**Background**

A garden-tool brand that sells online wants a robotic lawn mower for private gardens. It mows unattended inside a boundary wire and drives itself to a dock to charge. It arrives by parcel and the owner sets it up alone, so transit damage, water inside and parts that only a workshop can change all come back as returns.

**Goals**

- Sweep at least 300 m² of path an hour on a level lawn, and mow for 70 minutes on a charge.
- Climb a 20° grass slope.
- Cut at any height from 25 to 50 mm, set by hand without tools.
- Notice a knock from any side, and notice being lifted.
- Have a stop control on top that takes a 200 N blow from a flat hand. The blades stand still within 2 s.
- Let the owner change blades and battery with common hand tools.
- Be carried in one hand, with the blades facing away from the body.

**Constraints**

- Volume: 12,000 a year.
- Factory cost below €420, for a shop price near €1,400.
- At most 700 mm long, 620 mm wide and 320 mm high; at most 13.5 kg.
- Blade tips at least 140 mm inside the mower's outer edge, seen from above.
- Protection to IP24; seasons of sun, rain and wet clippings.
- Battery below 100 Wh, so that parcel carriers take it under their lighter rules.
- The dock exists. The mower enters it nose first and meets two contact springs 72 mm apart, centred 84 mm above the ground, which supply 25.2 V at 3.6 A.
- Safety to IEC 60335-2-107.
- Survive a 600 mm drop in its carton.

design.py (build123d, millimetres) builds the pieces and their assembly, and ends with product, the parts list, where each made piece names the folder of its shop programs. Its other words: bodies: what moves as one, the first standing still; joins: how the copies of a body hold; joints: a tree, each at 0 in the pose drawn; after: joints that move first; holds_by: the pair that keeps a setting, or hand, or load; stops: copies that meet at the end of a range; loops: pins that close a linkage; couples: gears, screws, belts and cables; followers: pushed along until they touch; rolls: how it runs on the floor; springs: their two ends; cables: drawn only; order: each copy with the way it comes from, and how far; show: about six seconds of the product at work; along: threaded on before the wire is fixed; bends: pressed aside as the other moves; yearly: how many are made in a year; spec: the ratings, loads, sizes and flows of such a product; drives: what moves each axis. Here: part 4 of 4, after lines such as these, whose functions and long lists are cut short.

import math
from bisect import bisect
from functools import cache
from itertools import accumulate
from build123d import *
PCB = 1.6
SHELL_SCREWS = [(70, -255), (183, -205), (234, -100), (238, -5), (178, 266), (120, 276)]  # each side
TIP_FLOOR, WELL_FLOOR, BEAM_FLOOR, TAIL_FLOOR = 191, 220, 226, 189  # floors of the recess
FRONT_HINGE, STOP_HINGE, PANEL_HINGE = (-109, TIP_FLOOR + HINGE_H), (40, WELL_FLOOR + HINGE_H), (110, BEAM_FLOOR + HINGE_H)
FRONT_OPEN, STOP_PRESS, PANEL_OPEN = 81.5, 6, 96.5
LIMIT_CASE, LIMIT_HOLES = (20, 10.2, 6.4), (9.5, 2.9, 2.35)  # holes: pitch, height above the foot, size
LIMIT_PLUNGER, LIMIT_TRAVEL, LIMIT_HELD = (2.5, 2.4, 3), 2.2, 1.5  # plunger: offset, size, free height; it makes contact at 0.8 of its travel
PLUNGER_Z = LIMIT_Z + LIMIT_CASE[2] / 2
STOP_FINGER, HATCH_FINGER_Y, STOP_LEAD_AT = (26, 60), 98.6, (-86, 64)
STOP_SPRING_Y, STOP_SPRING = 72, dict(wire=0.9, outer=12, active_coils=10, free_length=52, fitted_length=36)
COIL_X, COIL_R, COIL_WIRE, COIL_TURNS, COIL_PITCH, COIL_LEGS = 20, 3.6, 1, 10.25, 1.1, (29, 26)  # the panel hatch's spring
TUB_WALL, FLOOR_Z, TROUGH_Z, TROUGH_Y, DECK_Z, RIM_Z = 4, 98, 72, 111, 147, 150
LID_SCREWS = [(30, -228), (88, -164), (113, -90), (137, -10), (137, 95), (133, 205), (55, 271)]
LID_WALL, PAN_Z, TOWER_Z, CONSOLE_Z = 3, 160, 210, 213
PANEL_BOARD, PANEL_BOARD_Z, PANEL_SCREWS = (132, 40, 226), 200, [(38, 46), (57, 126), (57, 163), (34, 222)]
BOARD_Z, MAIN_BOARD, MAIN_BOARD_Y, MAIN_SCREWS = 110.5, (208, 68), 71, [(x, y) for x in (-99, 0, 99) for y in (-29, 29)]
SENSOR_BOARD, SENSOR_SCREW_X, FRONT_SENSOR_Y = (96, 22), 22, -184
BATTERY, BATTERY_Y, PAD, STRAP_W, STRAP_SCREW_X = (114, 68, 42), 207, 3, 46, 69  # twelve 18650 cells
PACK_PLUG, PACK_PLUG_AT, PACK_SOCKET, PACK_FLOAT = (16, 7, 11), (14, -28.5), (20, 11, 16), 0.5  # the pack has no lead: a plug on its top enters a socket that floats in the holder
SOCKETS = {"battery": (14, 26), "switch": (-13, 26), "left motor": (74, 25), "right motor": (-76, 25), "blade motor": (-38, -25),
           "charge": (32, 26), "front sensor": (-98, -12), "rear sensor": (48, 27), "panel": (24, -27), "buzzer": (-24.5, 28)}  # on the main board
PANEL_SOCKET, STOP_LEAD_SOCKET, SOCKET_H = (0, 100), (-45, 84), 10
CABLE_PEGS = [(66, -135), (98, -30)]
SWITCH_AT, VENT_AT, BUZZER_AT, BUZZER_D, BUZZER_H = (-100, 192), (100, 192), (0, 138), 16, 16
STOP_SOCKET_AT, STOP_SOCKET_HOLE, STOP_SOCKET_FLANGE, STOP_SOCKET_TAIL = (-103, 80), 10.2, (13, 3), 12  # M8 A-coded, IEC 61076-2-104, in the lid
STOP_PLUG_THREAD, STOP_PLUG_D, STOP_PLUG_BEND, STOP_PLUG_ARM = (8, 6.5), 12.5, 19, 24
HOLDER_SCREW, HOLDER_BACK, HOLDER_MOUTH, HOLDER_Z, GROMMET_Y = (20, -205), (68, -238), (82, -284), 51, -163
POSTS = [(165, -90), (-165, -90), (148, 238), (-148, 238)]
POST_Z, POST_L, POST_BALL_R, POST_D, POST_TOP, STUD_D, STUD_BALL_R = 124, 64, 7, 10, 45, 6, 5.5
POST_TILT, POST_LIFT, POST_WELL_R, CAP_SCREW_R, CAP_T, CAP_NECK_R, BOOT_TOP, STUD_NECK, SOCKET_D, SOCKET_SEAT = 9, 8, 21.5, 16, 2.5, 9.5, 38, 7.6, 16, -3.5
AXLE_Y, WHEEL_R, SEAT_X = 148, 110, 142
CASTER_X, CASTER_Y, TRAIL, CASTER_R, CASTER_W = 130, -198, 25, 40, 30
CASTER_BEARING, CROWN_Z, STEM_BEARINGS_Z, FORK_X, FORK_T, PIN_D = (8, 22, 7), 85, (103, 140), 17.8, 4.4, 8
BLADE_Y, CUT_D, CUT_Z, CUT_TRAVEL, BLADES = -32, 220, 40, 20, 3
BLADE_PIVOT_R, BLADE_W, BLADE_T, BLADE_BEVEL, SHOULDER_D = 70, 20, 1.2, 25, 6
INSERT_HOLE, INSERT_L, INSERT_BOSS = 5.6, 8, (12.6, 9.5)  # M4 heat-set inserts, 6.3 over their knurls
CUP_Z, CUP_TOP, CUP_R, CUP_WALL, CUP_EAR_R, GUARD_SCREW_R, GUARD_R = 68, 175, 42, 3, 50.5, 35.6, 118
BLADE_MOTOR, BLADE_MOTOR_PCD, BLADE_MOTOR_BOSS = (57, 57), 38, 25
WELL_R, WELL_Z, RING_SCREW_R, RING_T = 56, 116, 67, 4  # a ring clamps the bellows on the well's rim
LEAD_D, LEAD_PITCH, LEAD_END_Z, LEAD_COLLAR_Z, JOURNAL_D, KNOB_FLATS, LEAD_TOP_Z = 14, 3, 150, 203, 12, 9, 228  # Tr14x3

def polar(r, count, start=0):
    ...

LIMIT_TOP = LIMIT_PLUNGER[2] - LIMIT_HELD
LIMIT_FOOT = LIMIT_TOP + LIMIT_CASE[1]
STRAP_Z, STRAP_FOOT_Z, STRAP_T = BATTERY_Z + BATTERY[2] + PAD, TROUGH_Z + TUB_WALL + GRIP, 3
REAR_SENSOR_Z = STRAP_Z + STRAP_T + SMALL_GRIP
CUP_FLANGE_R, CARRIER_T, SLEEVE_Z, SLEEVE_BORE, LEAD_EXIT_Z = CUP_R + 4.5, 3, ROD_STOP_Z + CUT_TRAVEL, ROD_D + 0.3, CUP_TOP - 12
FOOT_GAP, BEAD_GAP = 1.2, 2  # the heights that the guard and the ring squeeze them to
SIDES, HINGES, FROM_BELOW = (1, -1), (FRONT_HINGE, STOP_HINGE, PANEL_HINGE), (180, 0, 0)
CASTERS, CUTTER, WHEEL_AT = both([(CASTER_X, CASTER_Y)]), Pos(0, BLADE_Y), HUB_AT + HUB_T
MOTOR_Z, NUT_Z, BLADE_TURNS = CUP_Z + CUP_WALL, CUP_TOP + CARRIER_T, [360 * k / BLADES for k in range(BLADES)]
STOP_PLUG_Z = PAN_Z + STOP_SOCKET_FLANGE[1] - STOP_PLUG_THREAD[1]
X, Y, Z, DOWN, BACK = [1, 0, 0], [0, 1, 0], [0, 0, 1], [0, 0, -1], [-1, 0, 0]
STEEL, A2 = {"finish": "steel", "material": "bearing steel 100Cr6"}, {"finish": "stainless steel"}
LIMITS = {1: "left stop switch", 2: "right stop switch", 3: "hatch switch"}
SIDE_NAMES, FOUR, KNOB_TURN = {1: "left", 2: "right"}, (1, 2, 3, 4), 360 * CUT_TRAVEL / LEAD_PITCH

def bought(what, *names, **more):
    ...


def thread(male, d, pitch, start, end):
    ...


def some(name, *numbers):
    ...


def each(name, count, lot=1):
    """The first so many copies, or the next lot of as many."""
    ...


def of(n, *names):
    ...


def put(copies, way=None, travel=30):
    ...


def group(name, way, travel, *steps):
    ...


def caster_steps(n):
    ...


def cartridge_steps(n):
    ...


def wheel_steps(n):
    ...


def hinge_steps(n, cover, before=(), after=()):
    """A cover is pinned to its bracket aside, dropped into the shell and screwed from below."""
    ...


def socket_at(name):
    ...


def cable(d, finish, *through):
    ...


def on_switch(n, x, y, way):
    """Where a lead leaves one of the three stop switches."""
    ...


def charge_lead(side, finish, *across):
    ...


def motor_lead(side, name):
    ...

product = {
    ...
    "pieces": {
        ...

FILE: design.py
        **bought("heat-set insert M4 x 8, brass, 6.3 over the knurls, for a 5.6 hole", "Blade insert", finish="brass", material="brass", grams=1.1, threads=[thread(False, 4, 0.7, (0, 0, 0), (0, 0, INSERT_L))]),
        **bought("sealing washer 3 x 5.5 x 0.5, NBR faced", "Sealing washer", finish="black rubber", material="rubber NBR", grams=0.05),
        **bought("shim ring 8 x 14 x 1, DIN 988", "Caster shim", finish="stainless steel", material="stainless steel 304", grams=0.8),
        **bought("TAPPING 4.2x16", "Lid screw", "Battery screw", "Bay screw", "Holder screw", "Flange screw", "Handle screw", "Nut screw", "Ring screw", "Shell screw", "Cover screw", **A2),
        **bought("TAPPING 2.9x9.5", "Panel screw", "Board screw", "Sensor screw", "Contact screw", "Cap screw", **A2), **bought("TAPPING 2.2x13", "Switch screw", **A2),
        # Every metric screw, the blade screws too, carries a thread-locking patch; the wheel nuts have nylon inserts.
        **bought("ISO4762 M3x10", "Gearbox screw", **A2), **bought("ISO7380 M4x8", "Motor screw", **A2), **bought("ISO7380 M4x10", "Disc screw", "Knob screw", "Hub screw", "Carrier screw", "Guard screw", **A2),
        **bought("ISO4026 M4x5", "Shaft set screw"), **bought("ISO7040 M10", "Wheel nut", **A2),
        **bought("DIN6799 3.2", "Hinge clip", "Gauge clip", **A2), **bought("DIN6799 5", "Stud clip", **A2), **bought("DIN6799 7", "Stem clip", "Axle clip", **A2), **bought("ISO2338 8x100", "Guide rod"),
        **bought("ball bearing 6802-2RS, 15 x 24 x 5", "Drive bearing inner", **STEEL, grams=2.5), **bought("ball bearing 6802-2RS, 15 x 24 x 5", "Drive bearing outer", **STEEL, grams=4.5),
        **bought("ball bearing 608-2RS, 8 x 22 x 7", "Stem bearing inner", "Caster bearing inner", **STEEL, grams=4),
        **bought("ball bearing 608-2RS, 8 x 22 x 7", "Stem bearing outer", "Caster bearing outer", **STEEL, grams=8),
        **bought("ORING 49x2", "Flange O-ring", "Motor O-ring"), **bought("ORING 9.5x1.5", "Knob O-ring"), **bought("MAGNET 10x3", "Catch magnet", "Bump magnet"),
    },
    "bodies": {
        "chassis": ["Tub-1"],
        **{f"{side} wheel": [*of(n, "Gearbox shaft", "Shaft key", "Wheel shaft", "Shaft set screw", "Drive disc", "Drive wheel", "Tread", "Wheel washer", "Wheel nut", "Wheel cap"), *each("Drive bearing inner", 2, n)]
           for n, side in SIDE_NAMES.items()},
        **{f"{side} fork": [*of(n, "Caster fork", "Caster stem", "Stem clip", "Stem spacer", "Caster axle", "Axle clip", "Axle spacer"), *each("Stem bearing inner", 2, n), *each("Caster bearing inner", 2, n), *each("Caster shim", 2, n)]
           for n, side in SIDE_NAMES.items()},
        **{f"{side} caster": [f"Caster wheel-{n}", *each("Caster bearing outer", 2, n)] for n, side in SIDE_NAMES.items()},
        "cutter": [*of(1, "Motor cup", "Motor O-ring", "Blade motor", "Carrier", "Lead nut", "Height gauge", "Gauge clip", "Bellows", "Guard"), *each("Motor screw", 4), *each("Carrier screw", 4), *each("Nut screw", 3), *each("Guard screw", 4)],
        "knob": of(1, "Height screw", "Knob O-ring", "Knob", "Knob screw"),
        "disc": [*of(1, "Blade shaft", "Hub key", "Cutter hub", "Hub washer", "Hub screw", "Fan disc"), *each("Disc screw", 3), *each("Blade insert", BLADES), *each("Blade screw", BLADES)],
        **{f"blade {n}": [f"Blade-{n}"] for n in range(1, BLADES + 1)},
        **{f"post {n}": [f"Post-{n}"] for n in FOUR},
        **{f"stud {n}": of(n, "Post stud", "Stud clip") for n in FOUR},
        "shell": [*of(1, "Top shell", "Bumper", "Tip insert", "Rear panel", "Catch magnet", "Stop spring", "Hatch spring", "Stop lead grommet"), *each("Shell screw", 2 * len(SHELL_SCREWS)), *each("Cover screw", 10),
                  *each("Hinge bracket", 3), *each("Hinge rod", 3), *each("Hinge clip", 6), *each("Shell socket", 4), *each("Bump magnet", 2), *each("Stop switch", 3), *each("Switch screw", 6), *each("Hatch pad", 2), *each("Buffer", 2)],
        **{name: [f"Stop switch plunger-{n}"] for n, name in LIMITS.items()},
        "front hatch": ["Front hatch-1", "Catch magnet-2"],
        "stop bar": ["Stop bar-1"],
        "panel hatch": ["Panel hatch-1"],
    },
    "joins": [
        ["Display-1", "Panel board-1", "solder"], ["Main switch-1", "Tub-1", "snap"], ["Vent-1", "Tub-1", "snap"], ["Buzzer-1", "Tub-1", "snap"],
        *[[copy, "Tub-1", "snap"] for copy in each("Grommet", 2)], ["Gauge seal-1", "Lid-1", "snap"], ["Stop lead grommet-1", "Top shell-1", "snap"], ["Pack socket-1", "Battery holder-1", "snap"],
        ["Hub key-1", "Blade shaft-1", "press"], ["Gauge clip-1", "Height gauge-1", "snap"],
        # Pressed rods, bearings and stems are also shut in between shoulders; the wheel caps and shell sockets have barb rings.
        *[[copy, "Tub-1", "press"] for copy in [*each("Guide rod", 2), *each("Stem bearing outer", 4)]],
        *[[f"{ring}-{k}", f"{seat}-{(k + 1) // 2}", "press"] for k in FOUR
          for ring, seat in (("Drive bearing outer", "Drive housing"), ("Drive bearing inner", "Wheel shaft"), ("Caster bearing outer", "Caster wheel"))],
        *[[f"{a}-{n}", f"{b}-{n}", how] for n in SIDE_NAMES
          for a, b, how in (("Shaft key", "Gearbox shaft", "press"), ("Shaft seal", "Drive housing", "press"), ("Tread", "Drive wheel", "overmould"), ("Caster stem", "Caster fork", "press"),
                            ("Wheel cap", "Drive wheel", "press"), ("Stem clip", "Caster stem", "snap"), ("Axle clip", "Caster axle", "snap"))],
        *[[copy, "Fan disc-1", "press"] for copy in each("Blade insert", BLADES)],  # they are knurled, and melted in hot
        *[[copy, "Battery-1", "glue"] for copy in each("Battery pad", 2)],
        *[[f"{a}-{n}", f"{b}-{n}", "snap"] for n in FOUR for a, b in (("Post boot", "Post cap"), ("Stud clip", "Post stud"))],
        *[[copy, "Top shell-1", "press"] for copy in [*each("Shell socket", 4), *each("Hatch pad", 2)]],
        *[[copy, f"Hinge rod-{k}", "snap"] for k in (1, 2, 3) for copy in each("Hinge clip", 2, k)],
        *[[copy, "Top shell-1", "glue"] for copy in ["Catch magnet-1", *each("Bump magnet", 2), *each("Buffer", 2)]], ["Catch magnet-2", "Front hatch-1", "glue"],
    ],

    "joints": [
        *[{"name": f"{side} wheel", "type": "hinge", "on": "chassis", "moves": f"{side} wheel", "at": [SIDES[n - 1] * SEAT_X, AXLE_Y, WHEEL_R], "axis": X} for n, side in SIDE_NAMES.items()],
        *[{"name": f"{side} swivel", "type": "hinge", "on": "chassis", "moves": f"{side} fork", "at": [*CASTERS[n - 1], STEM_BEARINGS_Z[0]], "axis": Z} for n, side in SIDE_NAMES.items()],
        *[{"name": f"{side} caster", "type": "hinge", "on": f"{side} fork", "moves": f"{side} caster", "at": [CASTERS[n - 1][0], CASTER_Y + TRAIL, CASTER_R], "axis": X} for n, side in SIDE_NAMES.items()],
        {"name": "knob", "type": "hinge", "on": "chassis", "moves": "knob", "at": [0, BLADE_Y, TOWER_Z], "axis": Z, "range": [-KNOB_TURN, KNOB_TURN]},
        {"name": "cutting height", "type": "slide", "on": "chassis", "moves": "cutter", "at": [0, BLADE_Y, CUP_TOP], "axis": Z, "range": [-CUT_TRAVEL, CUT_TRAVEL]},
        {"name": "blade disc", "type": "hinge", "on": "cutter", "moves": "disc", "at": [0, BLADE_Y, MOTOR_Z], "axis": Z},
        *[{"name": f"blade {n}", "type": "hinge", "on": "disc", "moves": f"blade {n}", "at": [x, BLADE_Y + y, CUT_Z], "axis": Z} for n, (x, y) in enumerate(polar(BLADE_PIVOT_R, BLADES), 1)],
        *[{"name": f"post {n}", "type": "ball", "on": "chassis", "moves": f"post {n}", "at": [*POSTS[n - 1], POST_Z], "axis": Z, "range": [-POST_TILT, POST_TILT],
           "after": {f"lift {k}": 0 for k in FOUR}} for n in FOUR],
        *[{"name": f"lift {n}", "type": "slide", "on": f"post {n}", "moves": f"stud {n}", "at": [*POSTS[n - 1], POST_Z], "axis": Z, "range": [0, POST_LIFT], "holds_by": "load",
           "after": {f"lift {k}": 0 for k in (FOUR[2:] if n < 3 else FOUR[:2])}} for n in FOUR],
        {"name": "shell", "type": "ball", "on": "stud 1", "moves": "shell", "at": [*POSTS[0], POST_Z + POST_L], "axis": Z, "range": [-POST_TILT, POST_TILT], "after": {f"lift {k}": 0 for k in FOUR}},
        {"name": "front hatch", "type": "hinge", "on": "shell", "moves": "front hatch", "at": [0, *FRONT_HINGE], "axis": X, "range": [0, FRONT_OPEN], "holds_by": "hand"},  # shut, its weight and two magnets hold it
        {"name": "stop bar", "type": "hinge", "on": "shell", "moves": "stop bar", "at": [0, *STOP_HINGE], "axis": BACK, "range": [0, STOP_PRESS]},
        {"name": "panel hatch", "type": "hinge", "on": "shell", "moves": "panel hatch", "at": [0, *PANEL_HINGE], "axis": X, "range": [0, PANEL_OPEN], "after": {"stop bar": STOP_PRESS},
         "holds_by": ["Stop bar-1", "Panel hatch-1"]},
        *[{"name": name, "type": "slide", "on": "shell", "moves": name, "at": on_switch(n, 0, 0, Y)[1], "axis": [0, 1 if n == 3 else -1, 0], "range": [LIMIT_HELD - LIMIT_TRAVEL, LIMIT_HELD]} for n, name in LIMITS.items()],
    ],
    "followers": [{"joint": name, "between": [f"Stop switch plunger-{n}", "Panel hatch-1" if n == 3 else "Stop bar-1"], "toward": 1} for n, name in LIMITS.items()],
    "bends": [[copy, "Lid-1"] for copy in each("Buffer", 2)],
    "loops": [{"between": ["shell", f"stud {n}"], "type": "ball", "at": [*POSTS[n - 1], POST_Z + POST_L], "axis": Z} for n in FOUR[1:]],
    "couples": [{"follows": "cutting height", "drive": "knob", "ratio": -LEAD_PITCH / 360, "between": ["Lead nut-1", "Height screw-1"]}],
    "stops": [
        {"joint": "cutting height", "at": -CUT_TRAVEL, "between": ["Carrier-1", "Tub-1"]}, {"joint": "cutting height", "at": CUT_TRAVEL, "between": ["Lead nut-1", "Height screw-1"]},
        {"joint": "stop bar", "at": 0, "between": ["Stop bar-1", "Hinge bracket-2"]}, {"joint": "stop bar", "at": STOP_PRESS, "between": ["Stop bar-1", "Top shell-1"]},
        {"joint": "front hatch", "at": 0, "between": ["Front hatch-1", "Top shell-1"]}, {"joint": "panel hatch", "at": 0, "between": ["Panel hatch-1", "Hatch pad-1"]},
        {"joint": "front hatch", "at": FRONT_OPEN, "between": ["Front hatch-1", "Hinge bracket-1"]}, {"joint": "panel hatch", "at": PANEL_OPEN, "between": ["Panel hatch-1", "Hinge bracket-3"]},
        *[{"joint": f"post 1.{way}", "at": at, "between": ["Post-1", "Post cap-1"]} for way in ("tilt", "lean") for at in (-POST_TILT, POST_TILT)],  # the other three are alike, and lean with it
    ],
    "springs": [
        *[{"copy": f"Post boot-{n}", "from": ["chassis", [*POSTS[n - 1], POST_Z + CAP_T]], "to": [f"post {n}", [*POSTS[n - 1], POST_Z + BOOT_TOP]]} for n in FOUR],
        {"copy": "Bellows-1", "from": ["cutter", [0, BLADE_Y, CUP_Z - FOOT_GAP]], "to": ["chassis", [0, BLADE_Y, WELL_Z + BEAD_GAP]]},  # a seal that is clamped at both ends, and pulls about 10 N at full stretch
        {"copy": "Stop spring-1", "from": ["shell", [0, STOP_SPRING_Y, BEAM_FLOOR]], "to": ["stop bar", [0, STOP_SPRING_Y, BEAM_FLOOR + STOP_SPRING["fitted_length"]]]},
        {"copy": "Hatch spring-1", "from": ["shell", [COIL_X - COIL_TURNS * COIL_PITCH / 2, PANEL_HINGE[0] - COIL_R, PANEL_HINGE[1] - COIL_LEGS[0]]],
         "to": ["panel hatch", [COIL_X + COIL_TURNS * COIL_PITCH / 2, PANEL_HINGE[0] + COIL_LEGS[1], PANEL_HINGE[1] + COIL_R]]},
    ],
    "rolls": {"along": [0, -1, 0], "wheels": [*[[f"{side} wheel", f"Tread-{n}"] for n, side in SIDE_NAMES.items()], *[[f"{side} caster", f"Caster wheel-{n}"] for n, side in SIDE_NAMES.items()]]},
    "drives": [
        *[{"joint": f"{side} wheel", "by": of(n, "Wheel motor", "Gearbox shaft"), "rated": 3.6, "peak": 6, "speed": 288} for n, side in SIDE_NAMES.items()],
        {"joint": "blade disc", "by": ["Blade motor-1", "Blade shaft-1"], "rated": 0.24, "peak": 0.37, "speed": 13200},
    ],
    # Rails, all on the main board:
    #   VBAT 22.2 V (18 to 25.2), 10 A peak, from the pack through the 10 A fuse and the main switch; it feeds the three motor bridges.
    #   Charge 25.2 V, 3.6 A, from the dock through the two nose contacts, a MOSFET that the controller opens for a cold, hot or full pack, a blocking diode and the fuse to the pack.
    #     It joins on the pack's side of the main switch: switched off in the dock, the bridges and the controller are dead.
    #   5 V, 0.5 A, step-down from VBAT: the motors' Hall sensors, the low-side gates and the buzzer, which sounds through the trough's floor. 3.3 V, 0.2 A, from 5 V: controller, stop latch, tilt and yaw sensor, wire sensors, panel.
    #   3 V from a CR1220 cell: the mowing timer's clock, while the main switch is off.
    # Left and right wheel motor (1.5 A, 2.5 A peak) and blade motor (3.2 A, 5 A peak): a bridge of six MOSFETs each; phases and Hall sensors share one lead a motor. The bridges brake by shorting the windings.
    #   Those currents are the pack's. The blade motor is wound for 20 V, and its bridge holds the speed as the pack runs down. Each Hall line has a pull-up to 3.3 V and a filter at its socket.
    #   The controller slows the blades when the pack's average draw passes 84 W.
    # Wheel brakes: two more cores in each wheel motor's lead. A MOSFET on VBAT gives 18 V to release them and then 9 V; they close when the wheels stand or the power fails.
    # Front and rear wire sensors: a lead each to the controller's analogue inputs.
    # Keys, display, and the Hall sensors under the shell's magnets (bump, lift): the panel board, by a ten-core flat cable that also carries 3.3 V, ground and the three stop lines.
    # Stop: the bar's two switches and the panel hatch's one, by a four-core lead and an M8 plug in the lid. Any that opens, or a broken or unplugged lead, clears a latch that turns the high sides
    #   of all three bridges off and their low sides on, without the controller; the disc stands within a second. The latch is set again only with the bar up and the hatch shut, after the PIN.
    # Each lead ends in a keyed plug. The plugs on the boards are not drawn, and each lead is one cord for all its cores
    "cables": [
        cable(6, "black rubber", (PACK_PLUG_AT[0], BATTERY_Y + PACK_PLUG_AT[1], STRAP_Z + PACK_SOCKET[2], Z), (PACK_PLUG_AT[0], 156, 160, (0, -1, 0)), (SOCKETS["battery"][0], 112, 148, (0, -0.8, -0.6)), socket_at("battery")),
        cable(5, "red rubber", (*SWITCH_AT, TROUGH_Z + 17.1, Z), (-90, 178, 138, (0.7, -0.5, 0.5)), (-48, 162, 164, (0.8, -0.5, 0.3)), (-15, 120, 158, (0.2, -1, -0.6)), socket_at("switch")),
        motor_lead(1, "left motor"), motor_lead(-1, "right motor"),
        cable(5, "black rubber", ["cutter", [0, BLADE_Y + 12, MOTOR_Z + BLADE_MOTOR[1]], Z], ["cutter", [0, BLADE_Y + CUP_R, LEAD_EXIT_Z], Y], (-16, 40, 164, (-0.8, 0.5, -0.2)), socket_at("blade motor")),
        charge_lead(1, "red rubber", (48, -152, 120, (0.7, 0.7, 0))), charge_lead(-1, "black rubber", (10, GROMMET_Y + 4, 126, X)),
        cable(3.5, "grey rubber", (0, FRONT_SENSOR_Y, BOARD_Z + PCB + 6, Z), (-33, -178, 138, (-0.9, 0.3, -0.2)), (-CABLE_PEGS[0][0], CABLE_PEGS[0][1], 112, (-0.3, 1, 0)),
              (-CABLE_PEGS[1][0], CABLE_PEGS[1][1], 112, Y), (-98, 36, 140, Y), socket_at("front sensor")),
        cable(3.5, "grey rubber", (0, BATTERY_Y, REAR_SENSOR_Z + PCB + 6, Z), (8, 188, 168, (0.2, -1, 0.2)), (26, 122, 168, (0.5, -0.8, -0.2)), socket_at("rear sensor")),
        cable(2.5, "black rubber", (*BUZZER_AT, TROUGH_Z + BUZZER_H, Z), (-23, 114, 137, (0, -1, 0)), socket_at("buzzer")),
        cable(1, "grey plastic", (*PANEL_SOCKET, PANEL_BOARD_Z - PCB - SOCKET_H, DOWN), (14, 104, 179, (0.9, 0.4, 0)), (30, 135, 181, Y), (30, 203, 181, Y), (43, 216, 181, X), (56, 203, 181, (0, -1, 0)),
              (56, 76, 180, (0, -1, 0)), (40, 42, 176, (-0.9, -0.2, -0.4)), socket_at("panel")),  # 420 long, folded under the console: it is plugged with the lid laid beside the tub
        cable(3, "grey rubber", (*STOP_SOCKET_AT, PAN_Z - STOP_SOCKET_TAIL, DOWN), (-90, 80, 135, X), (-56, 82, 146, (0.6, 0, 0.8)), (*STOP_LEAD_SOCKET, PANEL_BOARD_Z - PCB - SOCKET_H, Z)),
        cable(2.5, "black rubber", on_switch(1, LIMIT_PLUNGER[0], LIMIT_FOOT, Y), ["shell", [2, 86, PLUNGER_Z], BACK], on_switch(2, LIMIT_PLUNGER[0] + 2, LIMIT_FOOT, [0, -1, 0])),
        cable(2.5, "black rubber", on_switch(3, LIMIT_PLUNGER[0] - LIMIT_CASE[0] / 2, LIMIT_FOOT - 4, X), on_switch(2, LIMIT_PLUNGER[0] - 2, LIMIT_FOOT, [0, -1, 0])),
        cable(4, "black rubber", on_switch(2, LIMIT_PLUNGER[0] - LIMIT_CASE[0] / 2, LIMIT_TOP + 3, BACK), ["shell", [-52, 63, 235], [-1, 0, 0.25]], ["shell", [-73, 63.5, 241], BACK],
              ["shell", [*STOP_LEAD_AT, BEAM_FLOOR + 2], DOWN], ["shell", [*STOP_LEAD_AT, BEAM_FLOOR - 4], DOWN], ["shell", [-112, 52, 200], [-0.8, -0.5, -0.3]], (-142, 5, 188, (0, -1, -0.2)), (-122, -22, 180, X),
              (STOP_SOCKET_AT[0], 5, 177, Y), (STOP_SOCKET_AT[0], STOP_SOCKET_AT[1] - STOP_PLUG_ARM, STOP_PLUG_Z + STOP_PLUG_BEND, Y)),  # a loop that lets the shell float, and be raised to undo the plug
    ],
    "order": [
        put("Tub-1"), *caster_steps(1), *caster_steps(2), *cartridge_steps(1), *cartridge_steps(2),
        put(each("Guide rod", 2), Z, 40), put("Bellows-1", Z, 90), put("Bellows ring-1", Z, 100), put(each("Ring screw", 4), Z, 50),
        *group("cutter", Z, 150, put("Motor cup-1"), put("Motor O-ring-1", Z, 115), *group("blade motor", Z, 135, put(of(1, "Blade motor", "Blade shaft")), put("Hub key-1", X, 10)), put(each("Motor screw", 4), DOWN, 35),
               *group("carrier", Z, 30, put("Carrier-1"), put("Height gauge-1", DOWN, 65), put("Gauge clip-1", BACK, 12), put("Lead nut-1", Z, 20), put(each("Nut screw", 3), Z, 20)), put(each("Carrier screw", 4), Z, 20),
               put("Height screw-1", Z, 40), put("Knob O-ring-1", Z, 20)),
        put("Main switch-1", DOWN, 20), put("Vent-1", DOWN, 10), put("Buzzer-1", DOWN, 20), put(each("Grommet", 2), DOWN, 10),
        *group("contacts", DOWN, 10, put("Contact holder-1"), put(each("Charging contact", 2), [0, -1, 0], 50), put(each("Contact screw", 2), DOWN, 35)), put(each("Holder screw", 2), DOWN, 20),
        put(["Main board-1", "Sensor board-1"], Z, 45), put(each("Board screw", 8), Z, 50),
        *group("battery holder", Z, 65, put("Battery holder-1"), put("Pack socket-1", DOWN, 20)), put(each("Battery screw", 2), Z, 75),
        put("Sensor board-2", Z, 20), put(each("Sensor screw", 2), Z, 25),
        put("Gasket-1", Z, 85),
        *group("lid", Z, 95, put("Lid-1"), put("Gauge seal-1", Z, 10), put("Stop socket-1", Z, 20), put("Stop socket nut-1", DOWN, 20), put("Pane seal-1", DOWN, 70), put("Display pane-1", DOWN, 70), put("Keymat-1", DOWN, 70), *group("panel", DOWN, 65, put("Panel board-1"), put("Display-1", Z, 10)),
               put(each("Panel screw", 2 * len(PANEL_SCREWS)), DOWN, 65)),
        put(each("Lid screw", 2 * len(LID_SCREWS)), Z, 20), put("Knob-1", Z, 20), put("Knob screw-1", Z, 20),
        *group("battery", DOWN, 65, put("Battery-1"), put("Battery pad-1", DOWN, 10), put("Battery pad-2", Z, 10)),
        *group("battery cover", DOWN, 15, put("Battery cover-1"), put("Battery seal-1", Z, 10)), put(each("Bay screw", 4), DOWN, 25),
        put("Handle-1", DOWN, 20), put(each("Handle screw", 4), DOWN, 30),
        *wheel_steps(1), *wheel_steps(2),
        put("Cutter hub-1", DOWN, 30), put("Hub washer-1", DOWN, 10), put("Hub screw-1", DOWN, 15), put("Guard-1", DOWN, 35), put(each("Guard screw", 4), DOWN, 40),
        *group("fan disc", DOWN, 20, put("Fan disc-1"), put(each("Blade insert", BLADES), DOWN, 10)), put(each("Disc screw", 3), DOWN, 15),
        put(each("Blade", BLADES), DOWN, 5), put(each("Blade screw", BLADES), DOWN, 15),
        put(each("Post", 4), Z, 35), put(each("Post cap", 4), Z, 50), put(each("Cap screw", 8), Z, 35), put(each("Post boot", 4), Z, 50), put(each("Post stud", 4), Z, 70), put(each("Stud clip", 4), BACK, 12),
        put("Stop plug-1", Z, 12),  # on its lead, with the shell held above
        *group("shell", Z, 200, put("Top shell-1"), put("Catch magnet-1", DOWN, 35), put(each("Bump magnet", 2), DOWN, 10), put(each("Shell socket", 4), DOWN, 20),
               put(each("Buffer", 2), DOWN, 30), put(each("Hatch pad", 2), Z, 25), put("Stop lead grommet-1", Z, 10), put("Stop spring-1", Z, 45),
               *[put(of(n, "Stop switch", "Stop switch plunger"), Z, 45) for n in LIMITS], put(each("Switch screw", 6), Z, 45),
               *hinge_steps(1, "Front hatch", [put("Catch magnet-2", DOWN, 10)]), *hinge_steps(2, "Stop bar"),
               *hinge_steps(3, "Panel hatch", after=[{"put": ["Hatch spring-1"], "path": [[0, 13, 0], [0, 0, -45]]}]),
               put(["Tip insert-1", "Rear panel-1"], Z, 40), put(some("Cover screw", 7, 8, 9, 10), DOWN, 30),
               put("Bumper-1", DOWN, 60), put(each("Shell screw", 2 * len(SHELL_SCREWS)), DOWN, 50)),
    ],
    "show": [
        {"move": {"roll": 450, "blade disc": 2160}, "seconds": 1.6, "steady": True},
        {"move": {**{f"post {n}.tilt": -8 for n in FOUR}, "shell.tilt": 8, "blade disc": 2520}, "seconds": 0.3},
        {"move": {**{f"post {n}.tilt": 0 for n in FOUR}, "shell.tilt": 0, "roll": 250, "blade disc": 3600, "left swivel": 180, "right swivel": 180}, "seconds": 1},
        {"move": {"stop bar": STOP_PRESS}, "seconds": 0.3},
        {"move": {"panel hatch": PANEL_OPEN, "front hatch": FRONT_OPEN}, "seconds": 1},
        {"move": {"knob": -KNOB_TURN, "stop bar": 0}, "seconds": 1.6},
    ],
    "spec": {"size": [550, 668, 283], "grams": 12100, "volts": 22.2, "watts": 106, "ip": 24, "run_hours": 1.17},
}
